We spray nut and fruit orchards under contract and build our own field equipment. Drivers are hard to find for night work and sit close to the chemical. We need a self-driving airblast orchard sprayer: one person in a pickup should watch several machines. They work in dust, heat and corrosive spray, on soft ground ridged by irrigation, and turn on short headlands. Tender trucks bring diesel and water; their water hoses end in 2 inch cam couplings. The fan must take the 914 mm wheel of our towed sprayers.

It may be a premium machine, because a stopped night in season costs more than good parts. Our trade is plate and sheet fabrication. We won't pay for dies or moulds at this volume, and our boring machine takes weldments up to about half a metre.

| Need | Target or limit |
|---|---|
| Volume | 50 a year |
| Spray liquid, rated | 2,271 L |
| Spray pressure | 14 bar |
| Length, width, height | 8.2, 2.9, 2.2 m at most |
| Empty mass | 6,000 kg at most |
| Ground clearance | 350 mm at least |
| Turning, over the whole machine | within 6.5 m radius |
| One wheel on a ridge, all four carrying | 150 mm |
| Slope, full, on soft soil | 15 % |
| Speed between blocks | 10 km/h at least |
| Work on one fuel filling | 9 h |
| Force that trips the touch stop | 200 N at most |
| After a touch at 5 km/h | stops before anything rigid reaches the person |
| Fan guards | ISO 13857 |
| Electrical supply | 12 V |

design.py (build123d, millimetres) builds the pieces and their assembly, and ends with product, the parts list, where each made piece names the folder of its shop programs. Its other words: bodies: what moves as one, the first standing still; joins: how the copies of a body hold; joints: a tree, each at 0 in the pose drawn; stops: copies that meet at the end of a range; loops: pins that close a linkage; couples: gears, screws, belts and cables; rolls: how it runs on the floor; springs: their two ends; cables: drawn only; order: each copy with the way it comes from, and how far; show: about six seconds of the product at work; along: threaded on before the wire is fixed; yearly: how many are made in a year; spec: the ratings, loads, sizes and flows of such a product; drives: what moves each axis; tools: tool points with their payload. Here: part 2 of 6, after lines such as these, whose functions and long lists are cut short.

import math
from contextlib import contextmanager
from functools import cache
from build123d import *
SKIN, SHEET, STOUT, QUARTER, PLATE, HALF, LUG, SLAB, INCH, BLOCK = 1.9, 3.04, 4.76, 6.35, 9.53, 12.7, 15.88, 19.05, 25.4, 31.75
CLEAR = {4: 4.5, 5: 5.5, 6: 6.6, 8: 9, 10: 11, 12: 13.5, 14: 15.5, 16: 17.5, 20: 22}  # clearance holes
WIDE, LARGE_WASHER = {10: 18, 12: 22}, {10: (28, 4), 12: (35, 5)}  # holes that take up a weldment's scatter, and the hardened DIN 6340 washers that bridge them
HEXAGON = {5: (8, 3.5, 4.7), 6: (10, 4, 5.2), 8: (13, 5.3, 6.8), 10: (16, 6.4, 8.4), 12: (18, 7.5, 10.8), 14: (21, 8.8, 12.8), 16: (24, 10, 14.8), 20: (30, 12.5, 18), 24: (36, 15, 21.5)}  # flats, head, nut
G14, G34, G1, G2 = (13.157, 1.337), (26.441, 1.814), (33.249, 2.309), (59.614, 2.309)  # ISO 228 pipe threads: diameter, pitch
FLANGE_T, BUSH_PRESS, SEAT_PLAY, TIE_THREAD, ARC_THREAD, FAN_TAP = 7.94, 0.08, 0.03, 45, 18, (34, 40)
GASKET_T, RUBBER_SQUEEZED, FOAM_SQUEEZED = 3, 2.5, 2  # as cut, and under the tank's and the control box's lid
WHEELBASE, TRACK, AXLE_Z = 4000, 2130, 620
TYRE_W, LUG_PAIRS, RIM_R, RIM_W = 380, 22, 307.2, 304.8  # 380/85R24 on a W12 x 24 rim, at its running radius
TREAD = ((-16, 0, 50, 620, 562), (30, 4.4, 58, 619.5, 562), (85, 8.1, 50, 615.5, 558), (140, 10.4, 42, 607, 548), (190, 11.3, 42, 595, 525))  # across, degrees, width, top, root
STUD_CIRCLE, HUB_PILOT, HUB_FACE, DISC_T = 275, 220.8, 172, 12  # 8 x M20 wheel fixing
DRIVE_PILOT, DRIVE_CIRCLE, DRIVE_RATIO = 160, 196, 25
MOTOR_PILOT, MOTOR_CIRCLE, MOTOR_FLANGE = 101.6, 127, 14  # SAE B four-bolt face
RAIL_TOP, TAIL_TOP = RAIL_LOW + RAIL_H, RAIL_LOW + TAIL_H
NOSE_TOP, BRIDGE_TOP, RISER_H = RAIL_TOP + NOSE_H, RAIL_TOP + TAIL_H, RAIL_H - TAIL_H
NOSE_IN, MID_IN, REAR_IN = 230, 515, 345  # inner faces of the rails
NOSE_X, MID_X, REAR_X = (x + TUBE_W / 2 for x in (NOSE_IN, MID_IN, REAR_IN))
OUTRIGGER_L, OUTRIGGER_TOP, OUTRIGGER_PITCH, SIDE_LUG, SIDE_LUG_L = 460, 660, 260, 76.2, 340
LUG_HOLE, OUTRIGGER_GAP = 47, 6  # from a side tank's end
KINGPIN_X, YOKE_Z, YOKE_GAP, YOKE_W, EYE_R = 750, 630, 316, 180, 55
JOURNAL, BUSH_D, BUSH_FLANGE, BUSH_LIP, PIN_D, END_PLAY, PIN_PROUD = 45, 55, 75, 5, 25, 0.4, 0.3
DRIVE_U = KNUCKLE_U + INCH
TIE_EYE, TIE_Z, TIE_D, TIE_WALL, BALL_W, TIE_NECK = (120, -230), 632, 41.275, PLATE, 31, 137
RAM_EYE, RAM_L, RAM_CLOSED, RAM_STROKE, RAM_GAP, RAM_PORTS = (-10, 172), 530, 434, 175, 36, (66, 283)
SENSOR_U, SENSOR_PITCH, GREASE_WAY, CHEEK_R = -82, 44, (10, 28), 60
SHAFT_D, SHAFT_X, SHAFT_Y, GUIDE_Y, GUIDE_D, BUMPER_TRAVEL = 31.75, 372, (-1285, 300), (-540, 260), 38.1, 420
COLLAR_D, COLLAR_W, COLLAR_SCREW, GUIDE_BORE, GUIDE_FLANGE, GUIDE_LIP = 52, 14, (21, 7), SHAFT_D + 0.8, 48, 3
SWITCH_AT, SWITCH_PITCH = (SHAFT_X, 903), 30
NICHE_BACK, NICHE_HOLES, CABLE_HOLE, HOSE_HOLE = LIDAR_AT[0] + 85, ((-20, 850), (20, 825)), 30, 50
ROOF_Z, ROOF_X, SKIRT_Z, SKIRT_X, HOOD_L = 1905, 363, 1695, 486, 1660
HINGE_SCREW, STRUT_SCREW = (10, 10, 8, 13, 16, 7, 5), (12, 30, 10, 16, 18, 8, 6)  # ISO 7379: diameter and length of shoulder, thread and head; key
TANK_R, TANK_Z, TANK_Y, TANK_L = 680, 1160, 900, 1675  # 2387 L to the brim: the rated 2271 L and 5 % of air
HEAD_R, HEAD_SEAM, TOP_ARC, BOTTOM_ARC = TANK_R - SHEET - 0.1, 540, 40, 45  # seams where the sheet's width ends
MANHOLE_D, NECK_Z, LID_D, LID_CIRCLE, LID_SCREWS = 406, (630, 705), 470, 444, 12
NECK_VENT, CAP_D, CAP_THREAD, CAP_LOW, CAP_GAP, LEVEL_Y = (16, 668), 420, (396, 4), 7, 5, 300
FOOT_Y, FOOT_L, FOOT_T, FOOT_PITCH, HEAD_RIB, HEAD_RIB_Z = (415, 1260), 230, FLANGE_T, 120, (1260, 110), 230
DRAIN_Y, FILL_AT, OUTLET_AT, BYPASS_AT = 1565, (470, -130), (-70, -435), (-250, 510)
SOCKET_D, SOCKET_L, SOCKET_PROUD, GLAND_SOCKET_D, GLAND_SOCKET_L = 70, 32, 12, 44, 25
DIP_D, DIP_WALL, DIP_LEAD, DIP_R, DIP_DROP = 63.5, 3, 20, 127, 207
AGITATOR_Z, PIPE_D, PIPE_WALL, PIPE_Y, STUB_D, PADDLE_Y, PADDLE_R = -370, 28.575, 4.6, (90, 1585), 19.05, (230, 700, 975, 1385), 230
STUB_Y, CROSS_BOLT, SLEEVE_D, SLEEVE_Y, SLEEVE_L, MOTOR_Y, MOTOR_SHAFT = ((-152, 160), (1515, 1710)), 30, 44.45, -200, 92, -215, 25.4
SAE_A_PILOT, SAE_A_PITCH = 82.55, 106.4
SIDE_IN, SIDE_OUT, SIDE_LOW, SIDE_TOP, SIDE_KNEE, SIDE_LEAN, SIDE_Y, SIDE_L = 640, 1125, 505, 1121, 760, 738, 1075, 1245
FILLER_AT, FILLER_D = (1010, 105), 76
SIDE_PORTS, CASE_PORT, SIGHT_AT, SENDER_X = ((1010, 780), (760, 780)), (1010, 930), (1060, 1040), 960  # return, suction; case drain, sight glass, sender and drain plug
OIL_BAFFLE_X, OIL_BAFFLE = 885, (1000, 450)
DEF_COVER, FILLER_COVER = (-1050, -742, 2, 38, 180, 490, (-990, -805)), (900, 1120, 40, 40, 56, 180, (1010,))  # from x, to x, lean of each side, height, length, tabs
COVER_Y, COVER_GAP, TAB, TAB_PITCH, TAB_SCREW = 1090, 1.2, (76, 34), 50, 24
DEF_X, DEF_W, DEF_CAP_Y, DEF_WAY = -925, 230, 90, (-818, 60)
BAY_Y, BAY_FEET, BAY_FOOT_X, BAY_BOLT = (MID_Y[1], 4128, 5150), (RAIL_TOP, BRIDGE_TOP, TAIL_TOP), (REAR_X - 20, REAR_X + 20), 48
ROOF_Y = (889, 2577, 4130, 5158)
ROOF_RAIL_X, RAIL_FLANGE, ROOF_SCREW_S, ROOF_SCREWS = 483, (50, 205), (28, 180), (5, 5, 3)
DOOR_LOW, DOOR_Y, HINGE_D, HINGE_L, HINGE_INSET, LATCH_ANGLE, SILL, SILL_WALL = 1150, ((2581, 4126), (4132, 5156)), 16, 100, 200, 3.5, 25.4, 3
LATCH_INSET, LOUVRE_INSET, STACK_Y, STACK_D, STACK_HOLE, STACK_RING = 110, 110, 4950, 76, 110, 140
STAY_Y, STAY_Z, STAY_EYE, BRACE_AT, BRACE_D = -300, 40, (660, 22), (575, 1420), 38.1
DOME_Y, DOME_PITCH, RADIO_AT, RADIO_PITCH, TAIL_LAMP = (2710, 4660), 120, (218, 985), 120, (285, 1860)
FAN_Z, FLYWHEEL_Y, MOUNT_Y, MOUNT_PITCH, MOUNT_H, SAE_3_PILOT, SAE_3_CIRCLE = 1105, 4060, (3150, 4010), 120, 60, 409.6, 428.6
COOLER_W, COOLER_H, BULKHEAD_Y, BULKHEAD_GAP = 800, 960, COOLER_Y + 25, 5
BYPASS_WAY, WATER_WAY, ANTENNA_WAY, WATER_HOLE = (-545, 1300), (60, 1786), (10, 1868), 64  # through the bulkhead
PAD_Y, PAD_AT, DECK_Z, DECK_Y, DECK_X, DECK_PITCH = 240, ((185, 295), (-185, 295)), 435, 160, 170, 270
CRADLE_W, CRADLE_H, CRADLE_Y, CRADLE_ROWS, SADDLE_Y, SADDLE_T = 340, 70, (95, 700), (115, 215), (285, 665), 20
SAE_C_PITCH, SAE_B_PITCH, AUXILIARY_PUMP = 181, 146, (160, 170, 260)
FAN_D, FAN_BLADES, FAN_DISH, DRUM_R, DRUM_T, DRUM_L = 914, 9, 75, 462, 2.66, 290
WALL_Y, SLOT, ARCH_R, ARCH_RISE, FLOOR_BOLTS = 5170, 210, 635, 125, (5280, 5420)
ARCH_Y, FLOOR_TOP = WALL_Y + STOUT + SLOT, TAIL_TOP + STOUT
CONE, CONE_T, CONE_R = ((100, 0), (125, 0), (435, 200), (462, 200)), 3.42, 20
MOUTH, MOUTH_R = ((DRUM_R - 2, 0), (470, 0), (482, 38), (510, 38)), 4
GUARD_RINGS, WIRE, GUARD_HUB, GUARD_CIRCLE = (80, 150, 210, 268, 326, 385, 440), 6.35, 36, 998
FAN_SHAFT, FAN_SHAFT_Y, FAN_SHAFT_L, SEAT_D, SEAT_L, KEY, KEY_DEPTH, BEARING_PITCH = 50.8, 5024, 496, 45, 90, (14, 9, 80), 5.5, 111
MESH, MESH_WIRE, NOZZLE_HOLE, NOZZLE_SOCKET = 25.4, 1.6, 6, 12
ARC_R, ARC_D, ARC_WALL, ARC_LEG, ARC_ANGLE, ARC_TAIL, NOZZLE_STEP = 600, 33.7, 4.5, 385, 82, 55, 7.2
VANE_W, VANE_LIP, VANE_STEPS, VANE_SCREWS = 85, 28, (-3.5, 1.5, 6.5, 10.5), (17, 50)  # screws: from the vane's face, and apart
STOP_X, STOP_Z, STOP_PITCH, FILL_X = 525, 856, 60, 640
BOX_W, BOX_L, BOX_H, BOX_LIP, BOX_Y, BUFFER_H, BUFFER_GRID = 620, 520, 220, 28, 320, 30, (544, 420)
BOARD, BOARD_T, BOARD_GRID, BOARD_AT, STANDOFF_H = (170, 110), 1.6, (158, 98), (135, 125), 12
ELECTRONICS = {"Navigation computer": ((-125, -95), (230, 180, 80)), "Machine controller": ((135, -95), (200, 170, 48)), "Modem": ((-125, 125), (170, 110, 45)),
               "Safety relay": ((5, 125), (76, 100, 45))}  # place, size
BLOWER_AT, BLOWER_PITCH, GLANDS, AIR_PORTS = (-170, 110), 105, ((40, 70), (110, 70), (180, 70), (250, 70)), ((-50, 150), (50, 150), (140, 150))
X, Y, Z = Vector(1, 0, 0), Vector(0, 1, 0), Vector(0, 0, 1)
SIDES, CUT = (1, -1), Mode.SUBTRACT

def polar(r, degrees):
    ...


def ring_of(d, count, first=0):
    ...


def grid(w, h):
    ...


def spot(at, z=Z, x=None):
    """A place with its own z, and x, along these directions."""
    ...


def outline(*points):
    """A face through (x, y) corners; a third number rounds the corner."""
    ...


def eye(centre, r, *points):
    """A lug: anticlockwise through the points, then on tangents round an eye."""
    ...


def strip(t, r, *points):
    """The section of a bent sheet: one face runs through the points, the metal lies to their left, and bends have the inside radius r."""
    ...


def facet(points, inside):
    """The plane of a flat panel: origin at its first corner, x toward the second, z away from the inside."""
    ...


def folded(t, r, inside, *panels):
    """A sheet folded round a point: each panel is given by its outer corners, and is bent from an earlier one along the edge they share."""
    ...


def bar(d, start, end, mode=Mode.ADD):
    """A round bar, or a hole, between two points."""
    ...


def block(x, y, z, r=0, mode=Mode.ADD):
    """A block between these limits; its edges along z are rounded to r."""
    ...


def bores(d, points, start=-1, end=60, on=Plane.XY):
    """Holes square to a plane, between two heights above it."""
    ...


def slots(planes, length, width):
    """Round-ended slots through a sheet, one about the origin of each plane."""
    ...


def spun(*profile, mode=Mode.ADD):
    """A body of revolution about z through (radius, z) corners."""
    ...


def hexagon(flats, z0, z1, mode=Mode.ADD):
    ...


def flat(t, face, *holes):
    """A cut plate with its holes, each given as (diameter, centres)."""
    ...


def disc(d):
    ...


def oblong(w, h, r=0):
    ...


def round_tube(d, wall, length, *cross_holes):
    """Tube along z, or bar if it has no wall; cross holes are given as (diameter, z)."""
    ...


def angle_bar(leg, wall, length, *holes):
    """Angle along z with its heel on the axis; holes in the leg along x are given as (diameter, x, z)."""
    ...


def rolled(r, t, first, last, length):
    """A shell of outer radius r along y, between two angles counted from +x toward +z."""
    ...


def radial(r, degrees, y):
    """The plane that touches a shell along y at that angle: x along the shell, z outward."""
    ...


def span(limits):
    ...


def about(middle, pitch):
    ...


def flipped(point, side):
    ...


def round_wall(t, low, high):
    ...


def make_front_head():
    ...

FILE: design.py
def make_rear_head():
    with BuildPart() as head:
        add(make_front_head())
        bores(SOCKET_D + 0.3, [FILL_AT, OUTLET_AT])
        bores(GLAND_SOCKET_D + 0.3, [BYPASS_AT])
    return head.part


def make_head_rib():
    """Stiffens a flat head against the liquid's weight and surge."""
    half, depth = HEAD_RIB[0] / 2, HEAD_RIB[1]
    return flat(STOUT, outline((-half, 0), (half, 0), (half, 25), (half - 200, depth), (200 - half, depth), (-half, 25)))


def make_dip_pipe():
    """Draws from the tank's floor; drawn from the outlet socket's inner face."""
    with BuildPart() as pipe:
        with BuildLine() as path:
            FilletPolyline((0, 0), (DIP_LEAD + DIP_R, 0), (DIP_LEAD + DIP_R, DIP_DROP), radius=DIP_R)
        with BuildSketch(Plane.YZ):
            Circle(DIP_D / 2)
            Circle(DIP_D / 2 - DIP_WALL, mode=CUT)
        sweep(path=path.wire())
    return pipe.part


def make_head_crown():
    return round_wall(STOUT, HEAD_SEAM, TANK_R)


def make_baffle():
    with BuildPart() as baffle:
        add(round_wall(SHEET, -600, 500))
        bores(450, [(0, 60)])
        block((-30, 30), (-700, AGITATOR_Z + 30), (-1, 10), 25, CUT)
    return baffle.part


def make_manhole_neck():
    with BuildPart() as neck:
        add(rolled(MANHOLE_D / 2, SHEET, 0.1, 359.9, span(NECK_Z)))
        bores(NECK_VENT[0], [(0, NECK_VENT[1] - NECK_Z[0])], -MANHOLE_D, MANHOLE_D)  # air from the shell's crown
    return neck.part


def make_manhole_flange():
    return flat(FLANGE_T, disc(LID_D), (MANHOLE_D - 2 * SHEET - 4, [(0, 0)]), (8, ring_of(LID_CIRCLE, LID_SCREWS)))


def make_lid_gasket():
    return flat(GASKET_T, disc(LID_D), (MANHOLE_D - 2 * SHEET - 4, [(0, 0)]), (CLEAR[8], ring_of(LID_CIRCLE, LID_SCREWS)))


LID_RISE = ROOF_Z - TANK_Z - NECK_Z[1] - FLANGE_T - RUBBER_SQUEEZED  # from the gasket to the roof's face
COLLAR_TOP = LID_RISE - CAP_LOW


def make_lid_ring():
    bore = CAP_THREAD[0] / 2
    with BuildPart() as ring:
        spun((bore, 0), (LID_D / 2, 0), (LID_D / 2, STOUT), (bore + 8, STOUT), (bore + 8, COLLAR_TOP), (bore, COLLAR_TOP))
        bores(CLEAR[8], ring_of(LID_CIRCLE, LID_SCREWS))
    return ring.part


def make_tank_lid():
    """Screws into its ring, flush with the roof; two pockets take the hands, and the vent lies in its middle."""
    r = CAP_THREAD[0] / 2
    with BuildPart() as lid:
        spun((0, LID_RISE), (CAP_D / 2, LID_RISE, 2), (CAP_D / 2, COLLAR_TOP), (r, COLLAR_TOP), (r, 2), (r - 7, 2), (r - 7, LID_RISE - 3), (0, LID_RISE - 3))
        bar(110, (0, 0, -20), (0, 0, LID_RISE - 1))
        for x in about(0, 260):
            block(about(x, 46), about(0, 116), (-6, LID_RISE - 1), 18)
            block(about(x, 40), about(0, 110), (-3, LID_RISE), 15, CUT)
        add(stepped(-16, (102, LID_RISE + 16), bore=80), mode=CUT)
    return lid.part


FOOT_Z = RAIL_TOP + HALF - TANK_Z


def make_tank_foot():
    """A channel whose two webs follow the shell."""
    with BuildPart() as foot:
        extrude(Plane.YZ.offset(MID_IN + 15) * strip(FOOT_T, HALF, (-FOOT_L / 2, FOOT_Z + 150), (-FOOT_L / 2, FOOT_Z), (FOOT_L / 2, FOOT_Z), (FOOT_L / 2, FOOT_Z + 150)), 85)
        bar(2 * TANK_R, (0, -FOOT_L, 0), (0, FOOT_L, 0), CUT)
        bores(CLEAR[12], [(MID_X, y) for y in about(0, FOOT_PITCH)], FOOT_Z - 1, FOOT_Z + 10)
    return foot.part


def make_tank_pad():
    """Welded under a foot; its bolts come up through the rail."""
    return flat(HALF, oblong(64, FOOT_L - 30, 6), (12, [(0, y) for y in about(0, FOOT_PITCH)]))


def make_motor_bracket():
    """Holds the agitator's motor, by its SAE A face, ahead of the gland."""
    with BuildPart() as bracket:
        extrude(strip(STOUT, QUARTER, (-145, 0), (-145, MOTOR_Y), (145, MOTOR_Y), (145, 0)), 62, both=True)
        bores(SAE_A_PILOT + 2, [(0, 0)], 0, 300, Plane.XZ)  # the motor floats into line before its bolts are tightened
        bores(CLEAR[12], [(x, 0) for x in about(0, SAE_A_PITCH)], 0, 300, Plane.XZ)
    return bracket.part


def make_agitator_pipe():
    return round_tube(PIPE_D, PIPE_WALL, span(PIPE_Y), (CLEAR[6], CROSS_BOLT), (CLEAR[6], span(PIPE_Y) - CROSS_BOLT))


SLEEVE_BOLTS = (22, SLEEVE_L - 22)


def make_front_stub():
    return round_tube(STUB_D, 0, span(STUB_Y[0]), (CLEAR[6], SLEEVE_Y + SLEEVE_BOLTS[1] - STUB_Y[0][0]), (CLEAR[6], PIPE_Y[0] + CROSS_BOLT - STUB_Y[0][0]))


def make_rear_stub():
    return round_tube(STUB_D, 0, span(STUB_Y[1]), (CLEAR[6], PIPE_Y[1] - CROSS_BOLT - STUB_Y[1][0]))


SLEEVE_BORES = (MOTOR_SHAFT + 0.05, STUB_D + 0.05)


def make_coupling_sleeve():
    with BuildPart() as sleeve:
        big, small = (d / 2 for d in SLEEVE_BORES)
        spun((big, 0), (SLEEVE_D / 2, 0), (SLEEVE_D / 2, SLEEVE_L), (small, SLEEVE_L), (small, SLEEVE_L / 2), (big, SLEEVE_L / 2))
        bores(CLEAR[6], [(0, z) for z in SLEEVE_BOLTS], -30, 30, Plane.XZ)
    return sleeve.part


def paddle(hand):
    """A bar across the pipe, with a wing turned up 40 degrees on each trailing edge."""
    w, (out, up) = 32, polar(60, 40)
    wings = [[(s * 60, s * hand * w, 0), (s * PADDLE_R, s * hand * w, 0), (s * PADDLE_R, s * hand * (w + out), up), (s * 60, s * hand * (w + out), up)] for s in SIDES]
    with BuildPart() as blade:
        add(folded(SHEET, STOUT, (0, 0, 50), [(PADDLE_R, w, 0), (-PADDLE_R, w, 0), (-PADDLE_R, -w, 0), (PADDLE_R, -w, 0)], *wings))
        bores(PIPE_D + 0.3, [(0, 0)])
    return blade.part


def make_left_paddle():
    return paddle(1)


def make_right_paddle():
    return paddle(-1)


# Fuel and oil tanks, drawn in the machine's x and z

def make_side_tank_wrap():
    with BuildPart() as wrap:
        extrude(strip(STOUT, QUARTER, (SIDE_IN, SIDE_LOW), (SIDE_OUT, SIDE_LOW), (SIDE_OUT, SIDE_TOP), (SIDE_LEAN - 2, SIDE_TOP)), SIDE_L / 2, both=True)
        bar(FILLER_D + 0.3, (FILLER_AT[0], SIDE_TOP - 10, SIDE_L / 2 - FILLER_AT[1]), (FILLER_AT[0], SIDE_TOP + 1, SIDE_L / 2 - FILLER_AT[1]), CUT)
        bar(GLAND_SOCKET_D + 0.3, (SENDER_X, SIDE_LOW - 1, 0), (SENDER_X, SIDE_TOP + 1, 0), CUT)  # drain plug below, level sender above
    return wrap.part


def make_side_tank_wall():
    """Leans out at the top, to clear the spray tank."""
    with BuildPart() as wall:
        extrude(strip(STOUT, QUARTER, (SIDE_LEAN, SIDE_TOP - STOUT), (SIDE_IN, SIDE_KNEE), (SIDE_IN, SIDE_LOW + STOUT)), SIDE_L / 2, both=True)
    return wall.part


def make_side_tank_front():
    r = QUARTER + STOUT
    return flat(STOUT, outline((SIDE_IN, SIDE_LOW), (SIDE_OUT, SIDE_LOW, r), (SIDE_OUT, SIDE_TOP, r), (SIDE_LEAN + 1, SIDE_TOP), (SIDE_IN, SIDE_KNEE, r)))


def make_side_tank_back():
    with BuildPart() as end:
        add(make_side_tank_front())
        bores(SOCKET_D + 0.3, SIDE_PORTS)
        bores(GLAND_SOCKET_D + 0.3, [CASE_PORT, SIGHT_AT])
    return end.part


def make_oil_baffle():
    """Sends the returning oil to the tank's front and back before it is drawn again; drawn from its lower rear corner."""
    length, height = OIL_BAFFLE
    return flat(SHEET, outline((0, 30), (0, height), (-length + 150, height), (-length, 0), (-30, 0)))


def make_side_tank_lug():
    return angle_bar(SIDE_LUG, QUARTER, SIDE_LUG_L, *[(WIDE[12], LUG_HOLE, z) for z in about(SIDE_LUG_L / 2, OUTRIGGER_PITCH)])


def make_cover_tab():
    w, h = TAB[0] / 2, TAB[1]
    return flat(QUARTER, outline((-w, 0), (w, 0), (w, h, 5), (-w, h, 5)), (6, [(x, TAB_SCREW) for x in about(0, TAB_PITCH)]))


def cover(x0, x1, lean0, lean1, h, length, tabs):
    """A folded hood with leaning sides; its two ends are screwed to tabs on the tank."""
    a, b, low, gap = x0 + lean0, x1 - lean1, COVER_GAP, SKIN + 0.6
    ends = [[(a + gap, y, h), (b - gap, y, h), (x1 - gap, y, low), (x0 + gap, y, low)] for y in (0, length)]
    walls = [[(top, gap, h), (top, length - gap, h), (foot, length - gap, low), (foot, gap, low)] for top, foot in ((a, x0), (b, x1))]
    with BuildPart() as hood:
        add(folded(SKIN, SKIN, ((a + b) / 2, length / 2, h / 2), [(a, 0, h), (b, 0, h), (b, length, h), (a, length, h)], *ends, *walls))
        bores(CLEAR[6], [(x, TAB_SCREW) for tab in tabs for x in about(tab, TAB_PITCH)], -length - 5, 5, Plane.XZ)
    return hood.part


DEF_LAMP = facet([(DEF_COVER[1] - DEF_COVER[3] * 0.6, y, COVER_GAP + (DEF_COVER[4] - COVER_GAP) * 0.6) for y in (60, 61)] + [(DEF_COVER[1], 0, COVER_GAP)], (DEF_COVER[0], 0, 0))


def make_def_cover():
    with BuildPart() as hood:
        add(cover(*DEF_COVER))
        bores(20.4, [(0, 0)], -5, 5, DEF_LAMP)
        bores(40, [DEF_WAY], -DEF_COVER[5] - 5, 5 - DEF_COVER[5], Plane.XZ)  # dosing line and lamp lead
        bores(110, [(DEF_X, DEF_CAP_Y)], DEF_COVER[4] - 5, DEF_COVER[4] + 5)  # over the filler cap
    return hood.part


def make_filler_cover():
    return cover(*FILLER_COVER)


# Roof, engine bay and doors, drawn about the tank's axis

EAVE_AT, RIDGE_AT = Vector(SKIRT_X, SKIRT_Z - TANK_Z), Vector(ROOF_X, ROOF_Z - TANK_Z)
SLOPE = (RIDGE_AT - EAVE_AT).normalized()
HINGE_X = ROOF_RAIL_X + HINGE_D / 2
HINGE_ANGLE = math.degrees(math.acos(HINGE_X / (TANK_R + HINGE_D / 2)))
HINGE_Z = polar(TANK_R + HINGE_D / 2, HINGE_ANGLE)[1]
BAY_RAIL_LOW = HINGE_Z - 16


def on_skirt(s, depth=0):
    """(x, z) so far up the roof's skirt and so deep under its face."""
    return tuple(EAVE_AT + SLOPE * s + Z.cross(SLOPE) * depth)[:2]


def under_skirt(x, depth):
    return on_skirt((x - on_skirt(0, depth)[0]) / SLOPE.X, depth)


def skirt_plane(side):
    """x runs along the roof, y up the skirt on the left and down it on the right."""
    return Plane((side * EAVE_AT.X, 0, EAVE_AT.Y), x_dir=Y, z_dir=(side * SLOPE.Y, 0, -SLOPE.X))


def rail_span(k):
    return (TANK_Y, TANK_Y + TANK_L) if k == 0 else (ROOF_Y[k] + 2 * (k == 1), min(ROOF_Y[k + 1], BAY_Y[2] + STOUT))


def roof_screws(k):
    """Where the screws of a length of roof stand: the machine's y, and the distance up the skirt."""
    first, last = rail_span(k)
    return [(first + 55 + (last - first - 110) * i / (ROOF_SCREWS[k] - 1), ROOF_SCREW_S[k > 0]) for i in range(ROOF_SCREWS[k])]


def roof(k):
    start = ROOF_Y[k]
    with BuildPart() as panel:
        extrude(Plane.XZ * strip(SKIN, 2 * SKIN, on_skirt(0), tuple(RIDGE_AT)[:2], (-RIDGE_AT.X, RIDGE_AT.Y), flipped(on_skirt(0), -1)), start - ROOF_Y[k + 1] + 1)
        for s in SIDES:
            bores(CLEAR[6], [(y - start, s * up) for y, up in roof_screws(k)], -5, 5, skirt_plane(s))
            if k == 2:  # vents over the pumps
                slots([skirt_plane(s) * Pos(245 + 9 * i, s * (38 + 20 * i)) for i in range(8)], 270, 12)
        centre, pitch = ((RADIO_AT[0], RADIO_AT[1] - start), RADIO_PITCH) if k == 0 else ((0, DOME_Y[k - 1] - start), DOME_PITCH)
        bores(CLEAR[6], [(x, centre[1]) for x in about(centre[0], pitch)], 0, 1000)
        bores(16, [centre], 0, 1000)
        if k == 0:
            bores(CAP_D + 2 * CAP_GAP, [(0, TANK_Y + TANK_L / 2 - start)], 0, 1000)  # the tank's lid
        if k == 2:
            bores(STACK_HOLE, [(0, STACK_Y - start)], 0, 1000)
    return panel.part


def make_tank_roof():
    return roof(0)


def make_engine_roof():
    return roof(1)


def make_rear_roof():
    return roof(2)


def make_stack_ring():
    """Collar on the roof, round the tailpipe."""
    return flat(STOUT, disc(STACK_RING), (STACK_HOLE, [(0, 0)]))


def roof_rail(k):
    """The bent rail that a length of roof is screwed to; drawn about its middle, to serve on both sides."""
    low = math.sqrt(TANK_R ** 2 - (ROOF_RAIL_X - SHEET) ** 2) if k == 0 else BAY_RAIL_LOW
    first, last = rail_span(k)
    with BuildPart() as rail:
        extrude(Plane.XZ * strip(SHEET, STOUT, (ROOF_RAIL_X, low), under_skirt(ROOF_RAIL_X, SKIN), on_skirt(RAIL_FLANGE[k > 0], SKIN)), (last - first) / 2, both=True)
        bores(8, [(y - (first + last) / 2, up) for y, up in roof_screws(k)], -10, 5, skirt_plane(1))
        for s in SIDES if k == 2 else ():
            extrude(skirt_plane(1) * oblong(390, 150, 15).translate((s * 230, 108, 0)), 10, both=True, mode=CUT)
    return rail.part


def make_tank_roof_rail():
    return roof_rail(0)


def make_engine_roof_rail():
    return roof_rail(1)


def make_rear_roof_rail():
    return roof_rail(2)


def make_roof_end():
    inner = [under_skirt(ROOF_X + 50, SKIN + 0.1), on_skirt((RIDGE_AT - EAVE_AT).length - 1.2, SKIN + 0.1)]
    face = outline(inner[0], (*inner[1], 4), (*flipped(inner[1], -1), 4), flipped(inner[0], -1))
    return flat(SKIN, face, (20.4, [(s * TAIL_LAMP[0], TAIL_LAMP[1] - TANK_Z) for s in SIDES]))


def bay_frame(foot):
    """An arch of plate under the doors, with a foot folded back from each leg."""
    low, r, depth = foot - TANK_Z, TANK_R - 3, SKIN + SHEET
    knee, legs = low + QUARTER + STOUT, about(sum(BAY_FOOT_X) / 2, 90)
    shoulder = [(r + 5, BAY_RAIL_LOW - 0.5), (ROOF_RAIL_X - SHEET, BAY_RAIL_LOW - 0.5), (*under_skirt(ROOF_RAIL_X - SHEET, depth), 6), on_skirt(140, depth)]
    both = lambda half: outline(*half, *[flipped(p, -1) for p in half[::-1]])
    with BuildPart() as frame:
        with BuildSketch(Plane.XZ):
            Circle(r)
            add(both([(r + 5, -10), *shoulder]), mode=Mode.INTERSECT)
            add(both([(legs[1], knee), (legs[1], knee + 45), (r - 0.1, -10), (ROOF_RAIL_X - SHEET, 0), *shoulder[2:]]))
            add(both([(legs[0], low), (legs[0], knee + 75, 30), (r - 75, 0, 100), (r - 130, 270, 200), (400, 535, 150), (290, 605, 120)]), mode=CUT)
        extrude(amount=-STOUT)
        for s in SIDES:
            extrude(Plane.YZ.offset(s * sum(legs) / 2) * strip(STOUT, QUARTER, (0, knee + 1), (0, low), (68, low)), span(legs) / 2, both=True)
        bores(WIDE[10], [(s * x, BAY_BOLT) for s in SIDES for x in about(REAR_X, span(BAY_FOOT_X))], low - 1, low + 10)
    return frame.part


def make_front_bay_frame():
    return bay_frame(BAY_FEET[0])


def make_middle_bay_frame():
    return bay_frame(BAY_FEET[1])


def make_rear_bay_frame():
    with BuildPart() as frame:
        add(bay_frame(BAY_FEET[2]))
        bores(CLEAR[10] + 1, [(s * BRACE_AT[0], BRACE_AT[1] - TANK_Z) for s in SIDES], -10, 1, Plane.XZ)
    return frame.part


BRACE_L = WALL_Y - BAY_Y[2] - STOUT


def make_brace_boss():
    """Ties the bay's cage to the fan housing."""
    return round_tube(BRACE_D, (BRACE_D - 10) / 2, BRACE_L)


def make_front_sill():
    return angle_bar(SILL, SILL_WALL, BAY_Y[1] - BAY_Y[0] - STOUT)


def make_rear_sill():
    return angle_bar(SILL, SILL_WALL, BAY_Y[2] - BAY_Y[1] - STOUT)


# A stay lies on each sill; swung upright, it hooks into an eye on the open door
SILL_Z = DOOR_LOW - 3 - TANK_Z
SILL_X = math.sqrt((TANK_R - SKIN) ** 2 - (SILL_Z + SILL) ** 2) - 0.25
STAY_X = SILL_X - SILL + HINGE_SCREW[1] / 2
EYE_FROM_HINGE = Vector(*polar(*STAY_EYE)) - Vector(HINGE_X, HINGE_Z)
STAY_ANGLE = math.degrees(math.acos((STAY_X - HINGE_X) / EYE_FROM_HINGE.length))
STAY_L = HINGE_Z + polar(EYE_FROM_HINGE.length, STAY_ANGLE)[1] - SILL_Z - STAY_Z


BULKHEAD_WAYS = ((40, BYPASS_WAY), (WATER_HOLE, WATER_WAY), (CABLE_HOLE, ANTENNA_WAY))


def make_bulkhead():
    """Closes the bay round the cooler, so that its fan draws from outside and not from the engine's side."""
    depth, low, inner, top = SKIN + SHEET, SILL_Z + STAY_Z + 30, COOLER_W / 2 + BULKHEAD_GAP, ROOF_Z - TANK_Z - SKIN - 2
    rail, sill = ROOF_RAIL_X - SHEET, SILL_X - SILL
    both = lambda half: outline(*half, *[flipped(p, -1) for p in half[::-1]])
    with BuildPart() as wall:
        with BuildSketch():
            Circle(TANK_R - 5)
            add(both([(sill - 8, SILL_Z), (sill - 8, low, 8), (TANK_R, low), (TANK_R, BAY_RAIL_LOW - 0.5), (rail, BAY_RAIL_LOW - 0.5)]), mode=Mode.INTERSECT)
            add(both([(rail, 0), (*under_skirt(rail, depth), 6), on_skirt((top - on_skirt(0, depth)[1]) / SLOPE.Y, depth)]))
            add(both([(inner, SILL_Z - 1), (inner, RAIL_TOP + COOLER_H + BULKHEAD_GAP - TANK_Z, 8)]), mode=CUT)
        extrude(amount=SKIN)
        for d, (x, z) in BULKHEAD_WAYS:
            bores(d, [(x, z - TANK_Z)])
    return wall.part


def make_door_stay():
    end, foot = STAY_L, SILL_WALL - STAY_Z
    hook = [(end + 3.5, -10), (end + 3.5, 17), (end + 6.5, 17), (end + 6.5, 24), (end - 6.5, 24), (end - 6.5, 10)]
    return flat(PLATE, eye((0, 0), 16, (end - 40, -10), (end - 30, foot), (end - 15, foot), *hook, (end - 40, 10)), (HINGE_SCREW[0] + 0.3, [(0, 0)]))


def make_stay_lug():
    return flat(HALF, eye((0, 0), 16, (-28, -STAY_Z), (28, -STAY_Z)), (8, [(0, 0)]))


def make_door_eye():
    base = math.sqrt((TANK_R - SKIN) ** 2 - 24 ** 2) - STAY_EYE[0] - 0.05
    return flat(STOUT, eye((0, 0), 17, (base, -24), (base, 24)), (20, [(0, 0)]))


def door(length, louvre_end=0):
    """Rolled to the tank's radius; drawn about its middle."""
    with BuildPart() as panel:
        add(rolled(TANK_R, SKIN, math.degrees(math.asin((DOOR_LOW - TANK_Z) / TANK_R)), HINGE_ANGLE + 0.08, length).translate((0, -length / 2, 0)))
        bores(22.4, [(y, 0) for y in about(0, length - 2 * LATCH_INSET)], -5, 5, radial(TANK_R, LATCH_ANGLE, 0))
        if louvre_end:  # the cooler's intake
            slots([radial(TANK_R, first + 2 * i, louvre_end * (length / 2 - LOUVRE_INSET - 9 * i)) for first in (12, 29) for i in range(7)], 170, 14)
    return panel.part


def make_left_engine_door():
    return door(span(DOOR_Y[0]), -1)


def make_right_engine_door():
    return door(span(DOOR_Y[0]), 1)


def make_rear_door():
    return door(span(DOOR_Y[1]))


# Fan housing, drawn about the fan's axis

def make_fan_floor():
    front = WALL_Y - 8
    face = outline((-ARCH_R - 8, 0, 8), (ARCH_R + 8, 0, 8), (ARCH_R + 8, FLOOR_BOLTS[1] + 30 - front, 8), (-ARCH_R - 8, FLOOR_BOLTS[1] + 30 - front, 8))
    return flat(STOUT, face, (CLEAR[12], [(s * REAR_X, y - front) for s in SIDES for y in FLOOR_BOLTS]), (HOSE_HOLE, [(s * ARC_R, STOUT + 8 + SLOT / 2) for s in SIDES]))


def arch(hole):
    low = FLOOR_TOP - FAN_Z
    with BuildPart() as wall:
        extrude(outline((-ARCH_R, low), (ARCH_R, low), (ARCH_R, ARCH_RISE + ARCH_R, ARCH_R), (-ARCH_R, ARCH_RISE + ARCH_R, ARCH_R)), STOUT)
        bores(hole, [(0, 0)])
    return wall.part


def make_fan_wall():
    return arch(2 * CONE[0][0])


def make_fan_arch():
    with BuildPart() as wall:
        add(arch(2 * (DRUM_R + DRUM_T) + 0.4))
        block((-130, 130), (-DRUM_R - 50, -DRUM_R + 50), (-1, 10), mode=CUT)
        bores(CLEAR[6], VANE_HOLES)
    return wall.part


def spun_sheet(t, r, mandrel):
    with BuildPart() as shell:
        revolve(Plane.XZ * strip(t, r, *mandrel[::-1]), Axis.Z)
    return shell.part


def make_deflector():
    """Turns the air outward, and carries the rear bearing."""
    return spun_sheet(CONE_T, CONE_R, CONE)


def make_fan_mouth():
    with BuildPart() as mouth:
        add(spun_sheet(SKIN, MOUTH_R, MOUTH))
        bores(CLEAR[6], ring_of(GUARD_CIRCLE, 4, 22.5))
    return mouth.part


def make_drum_half():
    with BuildPart() as drum:
        add(rolled(DRUM_R + DRUM_T, DRUM_T, 0, 180, DRUM_L))
    return drum.part


def make_drum_gusset():
    return flat(SHEET, outline((10, 0), (160, 0), (160, 8), (8, 240), (0, 240), (0, 10)))


def make_vane():
    """Welded to the fan wall, and screwed to the arch by its lip; x runs outward, z toward the arch."""
    with BuildPart() as vane:
        extrude(Plane.YZ * strip(SHEET, SHEET, (VANE_LIP, SLOT), (0, SLOT), (0, 0)), VANE_W / 2, both=True)
        bores(CLEAR[6], VANE_LIP_HOLES, SLOT - 5, SLOT)
    return vane.part


def make_bearing_plate():
    return flat(LUG, disc(220), (70, [(0, 0)]), (14, grid(BEARING_PITCH, BEARING_PITCH)))


def keyway(z):
    """The plane of the keyway's floor, at that place along the fan shaft."""
    return Plane((0, SEAT_D / 2 - KEY_DEPTH, z), x_dir=Z, z_dir=Y)


KEY_Z = (SEAT_L / 2, FAN_SHAFT_L - SEAT_L / 2)


def make_fan_shaft():
    r, end = (SEAT_D - SEAT_PLAY) / 2, FAN_SHAFT_L
    with BuildPart() as shaft:
        spun((0, 0), (r - 1, 0), (r, 1), (r, SEAT_L), (FAN_SHAFT / 2 - 1, SEAT_L), (FAN_SHAFT / 2, SEAT_L + 1), (FAN_SHAFT / 2, end - SEAT_L - 1),
             (FAN_SHAFT / 2 - 1, end - SEAT_L), (r, end - SEAT_L), (r, end - 1), (r - 1, end), (0, end))
        bar(16, (0, 0, end - FAN_TAP[0]), (0, 0, end), CUT)
        bar(14, (0, 0, end - FAN_TAP[1]), (0, 0, end), CUT)
        for z in KEY_Z:  # DIN 6885 keyways
            extrude(keyway(z) * oblong(KEY[2], KEY[0], KEY[0] / 2), 10, mode=CUT)
    return shaft.part


def make_fan_washer():
    return flat(QUARTER, disc(70), (CLEAR[16], [(0, 0)]))


def make_guard_rim():
    return flat(SHEET, disc(2 * MOUTH[-1][0]), (2 * MOUTH[2][0] - 6, [(0, 0)]), (CLEAR[6], ring_of(GUARD_CIRCLE, 4, 22.5)))


def make_guard_hub():
    return flat(SHEET, disc(2 * GUARD_HUB))


SPOKE = (12, MOUTH[-1][0] - 5)


def make_guard_spoke():
    """Square wire, so that each ring lies on a flat."""
    return flat(span(SPOKE), oblong(WIRE, WIRE))


def guard_ring(k):
    with BuildPart() as hoop:
        Torus(GUARD_RINGS[k], WIRE / 2)
    return hoop.part


def make_guard_ring_a():
    return guard_ring(0)


def make_guard_ring_b():
    return guard_ring(1)


def make_guard_ring_c():
    return guard_ring(2)


def make_guard_ring_d():
    return guard_ring(3)


def make_guard_ring_e():
    return guard_ring(4)


def make_guard_ring_f():
    return guard_ring(5)


def make_guard_ring_g():
    return guard_ring(6)


def on_arc(step, r=ARC_R):
    """The point and the outward direction so many nozzle pitches along a spray arc; it is straight below step 0."""
    out = Vector(*polar(1, max(step, 0) * NOZZLE_STEP))
    return out * r + Y * min(step, 0) * math.radians(NOZZLE_STEP) * ARC_R, out


NOZZLES = [on_arc(step, ARC_R + ARC_D / 2) for step in range(-4, 12)]
VANE_LIP_HOLES = [(x, VANE_SCREWS[0]) for x in about(0, VANE_SCREWS[1])]
VANES = {s: [Pos(s * at.X, at.Y + ARCH_RISE) * spot((0, 0, 0), Z, (out.X, s * out.Y, 0)) * Pos(0, -SHEET / 2) for step in VANE_STEPS for at, out in [on_arc(step, ARC_R - (ARC_D + VANE_W) / 2)]] for s in SIDES}
VANE_HOLES = [tuple((vane * Pos(*hole)).position)[:2] for s in SIDES for vane in VANES[s] for hole in VANE_LIP_HOLES]
ARC_WAY = Vector(*polar(1, ARC_ANGLE + 90))
ARC_END = Vector(*polar(ARC_R, ARC_ANGLE)) + ARC_WAY * ARC_TAIL


def make_spray_arc():
    """A side's manifold: G3/4 at both ends, and a hole under each nozzle's socket."""
    with BuildPart() as pipe:
        with BuildLine() as path:
            Line((ARC_R, -ARC_LEG), (ARC_R, 0))
            CenterArc((0, 0), ARC_R, 0, ARC_ANGLE)
            Line(polar(ARC_R, ARC_ANGLE), ARC_END)
        with BuildSketch(Plane((ARC_R, -ARC_LEG, 0), z_dir=Y)):
            Circle(ARC_D / 2)
            Circle(ARC_D / 2 - ARC_WALL, mode=CUT)
        sweep(path=path.wire())
        for at, out in NOZZLES:
            bar(NOZZLE_HOLE, at + out, at - out * 12, CUT)
        for at, way in ((Vector(ARC_R, -ARC_LEG), Y), (ARC_END, -ARC_WAY)):
            bar(G34[0], at - way, at + way * ARC_THREAD, CUT)
    return pipe.part


def make_stop_stand():
    """Two legs that hold the stop box above the rear bumper."""
    h = STOP_Z - TAIL_TOP
    with BuildPart() as stand:
        extrude(Plane.YZ * strip(PLATE, SLAB, (-130, h - PLATE), (-48, h - PLATE), (-48, 0), (25, 0)), 55, both=True)
        extrude(Plane.XZ * oblong(66, h - 120, 8).translate((0, h / 2, 0)), 100, mode=CUT)
        bores(CLEAR[8], [(x, 0) for x in about(0, STOP_PITCH)], -1, 12)
        bores(CLEAR[6], [(x, -100) for x in about(0, STOP_PITCH)], h - 12, h + 1)
    return stand.part


# Control box

LID_HOLES = [(s * (BOX_W / 2 + 17), y) for s in SIDES for y in (-200, 0, 200)]
END_HOLES = (-150, 150)


def make_box_body():
    w, top = BOX_W / 2, BOX_H - SKIN
    with BuildPart() as body:
        extrude(Plane.XZ * strip(SKIN, SKIN, (-w - BOX_LIP, top), (-w, top), (-w, 0), (w, 0), (w, top), (w + BOX_LIP, top)), BOX_L / 2, both=True)
        bores(CLEAR[8], grid(*BUFFER_GRID), -1, 5)
        bores(CLEAR[6], LID_HOLES, top - 1, top + 5)
    return body.part


def box_end(*holes):
    with BuildPart() as end:
        extrude(Plane.YZ * strip(SKIN, SKIN, (SKIN, 0), (SKIN, BOX_H - SKIN), (SKIN + BOX_LIP, BOX_H - SKIN)), BOX_W / 2, both=True)
        bores(CLEAR[6], [(x, SKIN + 17) for x in END_HOLES], BOX_H - 5, BOX_H + 1)
        for d, centres in holes:
            bores(d, centres, -5, 5, Plane.XZ)
    return end.part


def make_box_front():
    return box_end((25.4, AIR_PORTS))

def make_box_back():
    return box_end((25.4, GLANDS), (112, [BLOWER_AT]), (CLEAR[5], [(BLOWER_AT[0] + x, BLOWER_AT[1] + z) for x, z in grid(BLOWER_PITCH, BLOWER_PITCH)]))


BOX_SCREWS = LID_HOLES + [(x, s * (BOX_L / 2 + SKIN + 17)) for s in SIDES for x in END_HOLES]


def make_box_gasket():
    with BuildPart() as gasket:
        with BuildSketch():
            RectangleRounded(BOX_W + 2 * BOX_LIP, BOX_L + 2 * (BOX_LIP + SKIN), 25)
            RectangleRounded(BOX_W, BOX_L, 5, mode=CUT)
        extrude(amount=GASKET_T)
        bores(CLEAR[6], BOX_SCREWS)
    return gasket.part


def make_box_lid():
    return flat(SHEET, oblong(BOX_W + 2 * BOX_LIP, BOX_L + 2 * (BOX_LIP + SKIN), 25), (CLEAR[6], BOX_SCREWS))


def unit_feet(size):
    return grid(size[0] - 16, size[1] - 40)


BOARD_POSTS = grid(*BOARD_GRID) + [(0, y) for y in about(0, BOARD_GRID[1])]
BOARD_HOLES = [(BOARD_AT[0] + x, BOARD_AT[1] + y) for x, y in BOARD_POSTS]
UNIT_HOLES = [(at[0] + x, at[1] + y) for at, size in ELECTRONICS.values() for x, y in unit_feet(size)]


def make_mounting_plate():
    return flat(QUARTER, oblong(BOX_W - 30, BOX_L - 50, 10), (CLEAR[8], grid(*BUFFER_GRID)), (5, UNIT_HOLES), (4, BOARD_HOLES))


def make_stop_board():
    """Fuses, the terminals of the safety relay and of the enable rail, the lamp relay and the sensors' 5 V supply."""
    return flat(BOARD_T, oblong(*BOARD), (4.3, BOARD_POSTS))


# Standard parts

def make_bolt(d, length):
    with BuildPart() as bolt:
        hexagon(HEXAGON[d][0], 0, HEXAGON[d][1])
        bar(d, (0, 0, 0), (0, 0, -length))
    return bolt.part


def make_cap_screw(d, length):
    with BuildPart() as screw:
        bar({4: 7, 5: 8.5, 6: 10, 12: 18, 16: 24}[d], (0, 0, 0), (0, 0, d))
        bar(d, (0, 0, 0), (0, 0, -length))
        hexagon({4: 3, 5: 4, 6: 5, 12: 10, 16: 14}[d], 0.45 * d, d, CUT)
    return screw.part


def make_button_screw(d, length):
    with BuildPart() as screw:
        spun((0, -length), (d / 2, -length), (d / 2, 0), (0.875 * d, 0), (0.875 * d, 0.1 * d), (0.68 * d, 0.37 * d), (0.36 * d, 0.55 * d), (0, 0.55 * d))
        hexagon({5: 3, 6: 4, 8: 5}[d], 0.2 * d, d, CUT)
    return screw.part


def make_set_screw(d, length):
    with BuildPart() as screw:
        spun((0, -length), (d / 2 - 0.6, -length), (d / 2, 0.6 - length), (d / 2, 0), (0, 0))
        hexagon(d / 2, -0.39 * length, 0, CUT)
    return screw.part


def nut(d, flats, height):
    with BuildPart() as part:
        hexagon(flats, 0, height)
        bores(d, [(0, 0)])
    return part.part


def make_nut(d):
    return nut(d, HEXAGON[d][0], HEXAGON[d][2])


def make_lock_nut(d):
    flats, _, height = HEXAGON[d]
    with BuildPart() as part:
        hexagon(flats, 0, height)
        spun((0, height), (0.47 * flats, height), (0.4 * flats, height + 0.3 * d), (0, height + 0.3 * d))
        bores(d, [(0, 0)])
    return part.part


def make_wheel_nut():
    with BuildPart() as part:
        hexagon(30, 0, 25)
        spun((0, 0), (22.5, 0), (22.5, 5), (15, 9), (0, 9))
        bores(20, [(0, 0)])
    return part.part


def make_weld_nut():
    return nut(6, 11, 5)


def make_jam_nut():
    return nut(24, 36, 12)


def make_washer(d):
    return flat({10: 2, 20: 3}[d], disc({10: 20, 20: 37}[d]), ({10: 10.5, 20: 21}[d], [(0, 0)]))


def make_large_washer(d):
    return flat(LARGE_WASHER[d][1], disc(LARGE_WASHER[d][0]), ({10: 10.5, 12: 13}[d], [(0, 0)]))


def turned(*profile):
    with BuildPart() as part:
        spun(*profile)
    return part.part


def stepped(z, *steps, bore=0):
    """A round part along z from that height, by the (diameter, length) of each step."""
    points = [(bore / 2, z)]
    for d, length in steps:
        points += [(d / 2, z), (d / 2, z + length)]
        z += length
    return turned(*points, (bore / 2, z))


def shoulder_screw(d, shoulder, thread, length, head, height, key):
    """Drawn from the face on which its shoulder seats."""
    with BuildPart() as screw:
        add(stepped(-length, (thread, length), (d - 0.03, shoulder), (head, height)))
        hexagon(key, shoulder + 0.4 * height, shoulder + height, CUT)
    return screw.part


def make_hinge_screw():
    return shoulder_screw(*HINGE_SCREW)


def make_strut_screw():
    return shoulder_screw(*STRUT_SCREW)


def make_grease_nipple():
    with BuildPart() as nipple:
        bar(6, (0, 0, -5.5), (0, 0, 1))
        hexagon(9, 0, 12.5)
        bar(4.9, (0, 0, 8), (0, 12, 8))
        bar(6.5, (0, 8.3, 8), (0, 10, 8))
    return nipple.part


def make_key():
    return flat(KEY[1], oblong(KEY[2], KEY[0], KEY[0] / 2))


def make_standoff():
    with BuildPart() as post:
        hexagon(7, 0, STANDOFF_H)
        bar(4, (0, 0, 0), (0, 0, -6))
        bar(4, (0, 0, 3), (0, 0, STANDOFF_H), CUT)
    return post.part


def make_buffer():
    return stepped(-23, (8, 23), (40, BUFFER_H), (8, 23))


def fitting(thread, length, flats, *steps, bore=0):
    """A screwed fitting: its thread lies below z = 0, then come a hexagon and further steps."""
    with BuildPart() as part:
        add(stepped(-length, (thread, length + 8), *steps, bore=bore))
        hexagon(flats, 0, 8)
        if bore:
            bores(bore, [(0, 0)])
    return part.part


def make_tank_hose_tail():
    return fitting(G2[0], 20, 65, (51, 55), bore=44)


def make_fuel_hose_tail():
    with BuildPart() as tail:
        add(fitting(G2[0], 20, 65, (12, 35), bore=8))
        add(stepped(-55, (12, 35), bore=8))  # for the dip hose
    return tail.part


def make_bypass_hose_tail():
    return fitting(G1[0], 18, 36, (25.4, 35), bore=19)


def make_drain_plug():
    return fitting(G1[0], 16, 36)


def make_sight_glass():
    with BuildPart() as glass:
        add(fitting(G1[0], 16, 41))
        bores(24, [(0, 0)], 5, 8)
    return glass.part


def make_level_sender():
    """A float in a tube that reaches the side tank's floor."""
    with BuildPart() as sender:
        add(fitting(G1[0], 16, 41, (36, 12)))
        bar(24, (0, 0, -15), (0, 0, 25 + SIDE_LOW - SIDE_TOP))
    return sender.part


def make_level_sensor():
    return fitting(G1[0], 18, 41, (40, 32))


def make_arc_hose_tail():
    return fitting(G34[0], 14, 30, (25.4, 35), bore=19)


def make_arc_plug():
    return fitting(G34[0], 14, 30)


def make_cable_gland():
    return fitting(25, 10, 30, (28, 20), bore=17)


def make_gland_nut():
    return nut(25, 32, 6)


def make_lamp_nut():
    return nut(20, 26, 6)


def make_tank_socket():
    return round_tube(SOCKET_D, (SOCKET_D - G2[0]) / 2, SOCKET_L)


def make_gland_socket():
    return round_tube(GLAND_SOCKET_D, (GLAND_SOCKET_D - G1[0]) / 2, GLAND_SOCKET_L)


def make_nozzle_socket():
    with BuildPart() as socket:
        add(stepped(-4, (19, NOZZLE_SOCKET + 4), bore=G14[0]))
        bar(ARC_D + 0.1, (0, -20, -ARC_D / 2), (0, 20, -ARC_D / 2), CUT)
    return socket.part


def grommet(hole, bore):
    return stepped(-4.2, (hole + 7, 2.2), (hole, 2), (hole + 7, 2.2), bore=bore)


def make_hose_grommet():
    return stepped(-7, (HOSE_HOLE + 2, 2), (HOSE_HOLE, 5), (60, 3), bore=38)


def make_cable_grommet():
    return grommet(CABLE_HOLE, 24)


def make_cover_grommet():
    return grommet(40, 32)


def make_water_grommet():
    return grommet(WATER_HOLE, 56)


def screen(outer, inner=0):
    """Welded wire mesh, with a wire round each edge."""
    count, half = int(outer / MESH) + 1, (MESH - MESH_WIRE) / 2
    field = disc(2 * (outer - MESH_WIRE)).cut(disc(2 * (inner + MESH_WIRE))) if inner else disc(2 * (outer - MESH_WIRE))
    openings = [disc(2 * inner)] if inner else []
    for x, y in [((i + 0.5) * MESH, (j + 0.5) * MESH) for i in range(-count, count) for j in range(-count, count)]:
        square, r = oblong(2 * half, 2 * half).translate((x, y, 0)), math.hypot(x, y)
        if inner + MESH * bool(inner) < r < outer - MESH:
            openings.append(square)
        elif inner < r < outer:
            openings += field.intersect(square).faces()
    with BuildPart() as mesh:
        extrude(Face(Wire.make_circle(outer), [face.outer_wire() for face in openings]), MESH_WIRE, dir=Z, clean=False)
    return mesh.part


def make_inlet_screen():
    return screen(MOUTH[2][0] - 3.5)


def make_outlet_screen():
    return screen(DRUM_R + 5.5, 113)


def make_shaft_collar():
    with BuildPart() as collar:
        add(stepped(0, (COLLAR_D, COLLAR_W), bore=SHAFT_D))
        block((0, COLLAR_D), (-1, 1), (0, COLLAR_W), mode=CUT)
        x, seat = COLLAR_SCREW
        for d, start in ((6, -COLLAR_D), (6.4, 0), (10.4, seat)):
            bar(d, (x, start, COLLAR_W / 2), (x, COLLAR_D, COLLAR_W / 2), CUT)
    return collar.part


# Wheels and their drives, along z outward

WHEEL_OUT = TRACK / 2 - KINGPIN_X - DRIVE_U  # from the drive's flange to the middle of the tyre


def tread_lug(side):
    sections = []
    for across, turn, width, top, root in TREAD:
        at = lambda r, mm: Vector(*polar(r, math.degrees(mm / top) - turn), side * across)
        a, b, c, d = at(root, -width / 2 - 13), at(top, -width / 2), at(top, width / 2), at(root, width / 2 + 13)
        sections.append(Wire([Edge.make_line(a, b), Edge.make_three_point_arc(b, at(top, 0), c), Edge.make_line(c, d), Edge.make_line(d, a)]))
    return Solid.make_loft(sections)


def make_tyre():
    w = RIM_W / 2
    outer = [(RIM_R, w), (336, w), (400, 184, 120), (480, TYRE_W / 2 - 1, 300), (566, 178, 30)]
    inner = [(RIM_R, w - 24), (345, w - 22), (410, 166, 100), (545, 160, 50)]
    other = lambda points: [(p[0], -p[1], *p[2:]) for p in points]
    lugs = {s: tread_lug(s) for s in SIDES}
    with BuildPart() as tyre:
        spun(*outer, (584, 0, 700), *other(outer)[::-1], *other(inner), (558, 0, 700), *inner[::-1])
        add([lugs[s].rotate(Axis.Z, 270 + 360 * (k + (s < 0) / 2) / LUG_PAIRS) for s in SIDES for k in range(LUG_PAIRS)])
    return tyre.part


def make_rim():
    w, face = RIM_W / 2, HUB_FACE - WHEEL_OUT
    half = [(332, w + 16), (332, w), (RIM_R, w), (RIM_R, w - 45), (284, w - 80)]
    with BuildPart() as rim:
        revolve(Plane.XZ * strip(6, 0, *[(r, -z) for r, z in half], *half[::-1]), Axis.Z)
        spun((HUB_PILOT / 2 + 0.1, face), (178, face), (280, face + 45), (280, face + 45 + DISC_T), (175, face + DISC_T), (HUB_PILOT / 2 + 0.1, face + DISC_T))
        bores(CLEAR[20], ring_of(STUD_CIRCLE, 8), -100, 0)
        bores(52, ring_of(450, 8, 22.5), -100, 60)
    return rim.part


BEARING_Z, MOTOR_SCREWS = (63, 155), ring_of(MOTOR_CIRCLE, 4, 45)


def make_drive_spindle():
    """The fixed half of the wheel drive, with the brake's room and the planet carrier."""
    with BuildPart() as spindle:
        spun((MOTOR_PILOT / 2, -INCH), (DRIVE_PILOT / 2 - 1, -INCH), (DRIVE_PILOT / 2 - 0.05, 1 - INCH), (DRIVE_PILOT / 2 - 0.05, 0), (114, 0), (114, 28), (86, 28), (86, 60), (70, 60), (70, BEARING_Z[0]),
             (60, BEARING_Z[0]), (60, BEARING_Z[1] + 38), (72, BEARING_Z[1] + 38), (72, 212), (22, 212), (22, 54), (70, 54), (70, 8), (22, 8), (22, -15), (MOTOR_PILOT / 2, -15))
        bores(16, ring_of(DRIVE_CIRCLE, 8, 22.5), 0, 29)
        bores(12, MOTOR_SCREWS, -INCH, 0)
        for x, y in ring_of(106, 3, 90):  # planets
            bar(62, (x, y, 215), (x, y, 270))
            bar(28, (x, y, 211), (x, y, 276))
    return spindle.part


def make_drive_hub():
    a, b = BEARING_Z
    with BuildPart() as hub:
        spun((104, 36), (118, 36), (118, HUB_FACE - 22, 8), (162, HUB_FACE - 22), (162, HUB_FACE), (HUB_PILOT / 2, HUB_FACE), (HUB_PILOT / 2, 295, 10), (45, 300), (45, 310), (0, 310), (0, 285),
             (84.5, 285), (84.5, 208), (90, 208), (90, b), (83, b), (83, a + 38), (90, a + 38), (90, 58), (104, 58))
        add([Solid.make_cylinder(10, 46, Plane((x, y, HUB_FACE - 1))) for x, y in ring_of(STUD_CIRCLE, 8)])
    return hub.part


def make_hub_bearing_cone():
    """32024 taper roller bearing: inner ring and rollers."""
    return turned((60, 0), (72, 0), (84.9, 9), (79.9, 38), (60, 38))


def make_hub_bearing_cup():
    return turned((85, 9), (90, 9), (90, 38), (80, 38))


def make_hub_seal():
    return stepped(42, (208, 16), bore=172.1)


def make_brake_pack():
    return stepped(8, *[(140, 4), (120, 3)] * 5, (140, 11), bore=42)


def make_wheel_motor():
    """Axial piston motor, with its port block and speed pickup."""
    face = -INCH - MOTOR_FLANGE
    with BuildPart() as motor:
        block((-60, 60), (-60, 60), (face, -INCH), 16)
        add(stepped(-160, (104, 160 - INCH), (MOTOR_PILOT - 0.05, 9)))
        block((-44, 44), (-60, 60), (-210, -160), 14)
        add(stepped(-150, (84, 90)), mode=CUT)
        bar(36.2, (0, 0, -175), (0, 0, 0), CUT)
        bores(CLEAR[12], MOTOR_SCREWS, face, -INCH)
        for z in (-173, -197):
            bar(22, (-58, 32, z), (58, 32, z))
        bar(16, (0, 50, -110), (0, 74, -110))
    return motor.part


def make_motor_shaft():
    """With the motor's cylinder barrel at one end and the sun gear at the other."""
    return stepped(-174.9, (36, 27), (82, 75), (36, 287.9), (43, 55), (30, 14))


def make_ram_barrel():
    """Steering cylinder: pins along z, rod toward +x, ports toward +y."""
    front = RAM_CLOSED - 46
    with BuildPart() as barrel:
        extrude(eye((0, 0), 30, (35, -22), (35, 22)), 17.5, both=True)
        bar(75, (34, 0, 0), (front, 0, 0))
        for x in RAM_PORTS:
            bar(25, (x, 30, 0), (x, 48, 0))
        bar(63.5, (62, 0, 0), (112 + RAM_STROKE, 0, 0), CUT)
        bar(35.1, (62, 0, 0), (front, 0, 0), CUT)
        bores(PIN_D + 0.1, [(0, 0)], -20, 20)
    return barrel.part


def make_ram_rod():
    tail = 62 - RAM_CLOSED
    with BuildPart() as rod:
        extrude(eye((0, 0), 30, (-35, 18), (-35, -18)), 17.5, both=True)
        bar(34.9, (-32, 0, 0), (tail, 0, 0))
        bar(63.4, (tail, 0, 0), (tail + 50, 0, 0))
        bores(PIN_D + 0.1, [(0, 0)], -20, 20)
    return rod.part


def make_rod_end():
    with BuildPart() as body:
        Cylinder(30, 22)
        bar(28, (26, 0, 0), (TIE_NECK - 25, 0, 0))
        bar(24, (26, 0, 0), (TIE_NECK + 32, 0, 0))
        Sphere(21.46, mode=CUT)
    return body.part


def make_rod_end_ball():
    with BuildPart() as ball:
        Sphere(21.43)
        Box(50, 50, BALL_W, mode=Mode.INTERSECT)
        Cylinder(PIN_D / 2, 50, mode=CUT)
    return ball.part


def make_steering_sensor():
    return flat(25, oblong(34, 64, 6), (CLEAR[6], [(0, y) for y in about(0, SENSOR_PITCH)]))


def make_steering_magnet():
    with BuildPart() as magnet:
        revolve(Plane.XZ.rotated((0, 0, 132)) * outline((EYE_R + 0.05, -7), (EYE_R + 6, -7), (EYE_R + 6, 7), (EYE_R + 0.05, 7)), Axis.Z, 96)
    return magnet.part


def make_bumper_switch():
    return flat(20, oblong(44, 30, 4), (CLEAR[5], [(x, 0) for x in about(0, SWITCH_PITCH)]))


# Engine and drive line, drawn from the middle of the flywheel housing's face

ENGINE_FEET = [(s * REAR_X, y - FLYWHEEL_Y, top + MOUNT_H - FAN_Z) for y, top in zip(MOUNT_Y, (RAIL_TOP, BRIDGE_TOP)) for s in SIDES]
SAE_3_BOLTS = ring_of(SAE_3_CIRCLE, 12, 15)
SPLINE = 50


def make_engine():
    with BuildPart() as engine:
        bar(470, (0, -150, 0), (0, 0, 0))  # flywheel housing, SAE 3
        extrude(Plane.XZ.offset(150) * outline((-150, -330, 30), (150, -330, 30), (165, -130), (205, -130), (205, 60), (160, 160), (160, 470), (115, 470), (105, 555, 30),
                                               (-105, 555, 30), (-115, 470), (-160, 470), (-160, 160), (-205, 60), (-205, -130), (-165, -130)), 850)
        block((-180, 180), (-1035, -1000), (-130, 330), 12)  # gear cover
        block((160, 235), (-930, -230), (370, 460), 25)  # intake manifold
        block((160, 215), (-760, -470), (130, 330), 10)  # engine controller
        bar(64, (-205, -950, 400), (-205, -200, 400))  # exhaust manifold
        for k in range(6):
            bar(52, (-150, -900 + 130 * k, 400), (-205, -900 + 130 * k, 400))
        for d, y0, y1 in ((190, -560, -480), (90, -480, -430), (170, -430, -360), (80, -620, -300)):  # turbocharger
            bar(d, (-285, y0, 440), (-285, y1, 440))
        bar(70, (-285, -600, 440), (-285, -600, 600))  # intake duct over the valve cover
        bar(82, (-326, -600, 600), (215, -600, 600))
        bar(74, (170, -600, 600), (170, -500, 600))
        bar(150, (-228, -1030, 230), (-228, -850, 230))  # alternator
        bar(115, (-250, -420, 20), (-250, -140, 20))  # starter
        for y in (-350, -240):  # oil and fuel filters
            bar(95, (245, y, 10), (245, y, 230))
        bar(60, (60, -1075, 400), (60, -990, 400))  # thermostat housing
        for x, y, z in ENGINE_FEET:
            block(sorted((x * 0.4, x * 1.1)), about(y, 80), (z, z + 20))
            block(sorted((x * 0.38, x * 0.75)), about(y, 30), (z + 10, max(z + 130, -90)))
            bar(CLEAR[16], (x, y, z - 1), (x, y, z + 21), CUT)
        bar(SAE_3_PILOT, (0, -70, 0), (0, 0, 0), CUT)
        bar(80.1, (0, -1040, 0), (0, 0, 0), CUT)
        bores(10, SAE_3_BOLTS, 0, 26, Plane.XZ)
    return engine.part


def make_crankshaft():
    """With damper and flywheel; drawn along z."""
    with BuildPart() as crank:
        add(stepped(-1075, (200, 39.9), (80, 965.2), (380, 49.9)))
        hexagon(SPLINE + 0.1, -60, 0, CUT)
    return crank.part


PUMP_PADS = list(zip(PAD_AT, (127, 101.6), (SAE_C_PITCH, SAE_B_PITCH), (16, 12)))
CRADLE_BOLTS = [(x, y) for x in about(0, DECK_PITCH) for y in CRADLE_ROWS]
SADDLE_BOLTS = [(x, y) for x in about(0, DECK_PITCH) for y in SADDLE_Y]
DECK_BOLTS = [(x, DECK_Y) for x in about(DECK_X, DECK_PITCH)] + [(x - DECK_X, y) for x, y in CRADLE_BOLTS]


def make_clutch_case():
    with BuildPart() as case:
        bar(SAE_3_PILOT - 0.1, (0, -10, 0), (0, 0, 0))
        bar(470, (0, 0, 0), (0, 20, 0))
        bar(390, (0, 20, 0), (0, 300, 0))
        bar(170, (0, 300, 0), (0, 345, 0))
        extrude(Plane.XZ.offset(-PAD_Y) * outline((-150, 40), (150, 40), (330, 200, 40), (330, DECK_Z, 10), (-330, DECK_Z, 10), (-330, 200, 40)), 150)
        bar(60.1, (0, -20, 0), (0, 400, 0), CUT)
        bar(300, (0, 110, 0), (0, 230, 0), CUT)
        bores(CLEAR[10], SAE_3_BOLTS, -21, 1, Plane.XZ)
        for (x, z), pilot, pitch, d in PUMP_PADS:
            bores(pilot, [(x, z)], -PAD_Y, 14 - PAD_Y, Plane.XZ)
            bores(d, [(v, z) for v in about(x, pitch)], -PAD_Y, 30 - PAD_Y, Plane.XZ)
        bores(12, DECK_BOLTS, DECK_Z - 26, DECK_Z)
    return case.part


def make_clutch_input():
    with BuildPart() as shaft:
        add(stepped(-15, (60, 125.1), (280, 59.4)))
        hexagon(SPLINE, -58, -14)
    return shaft.part
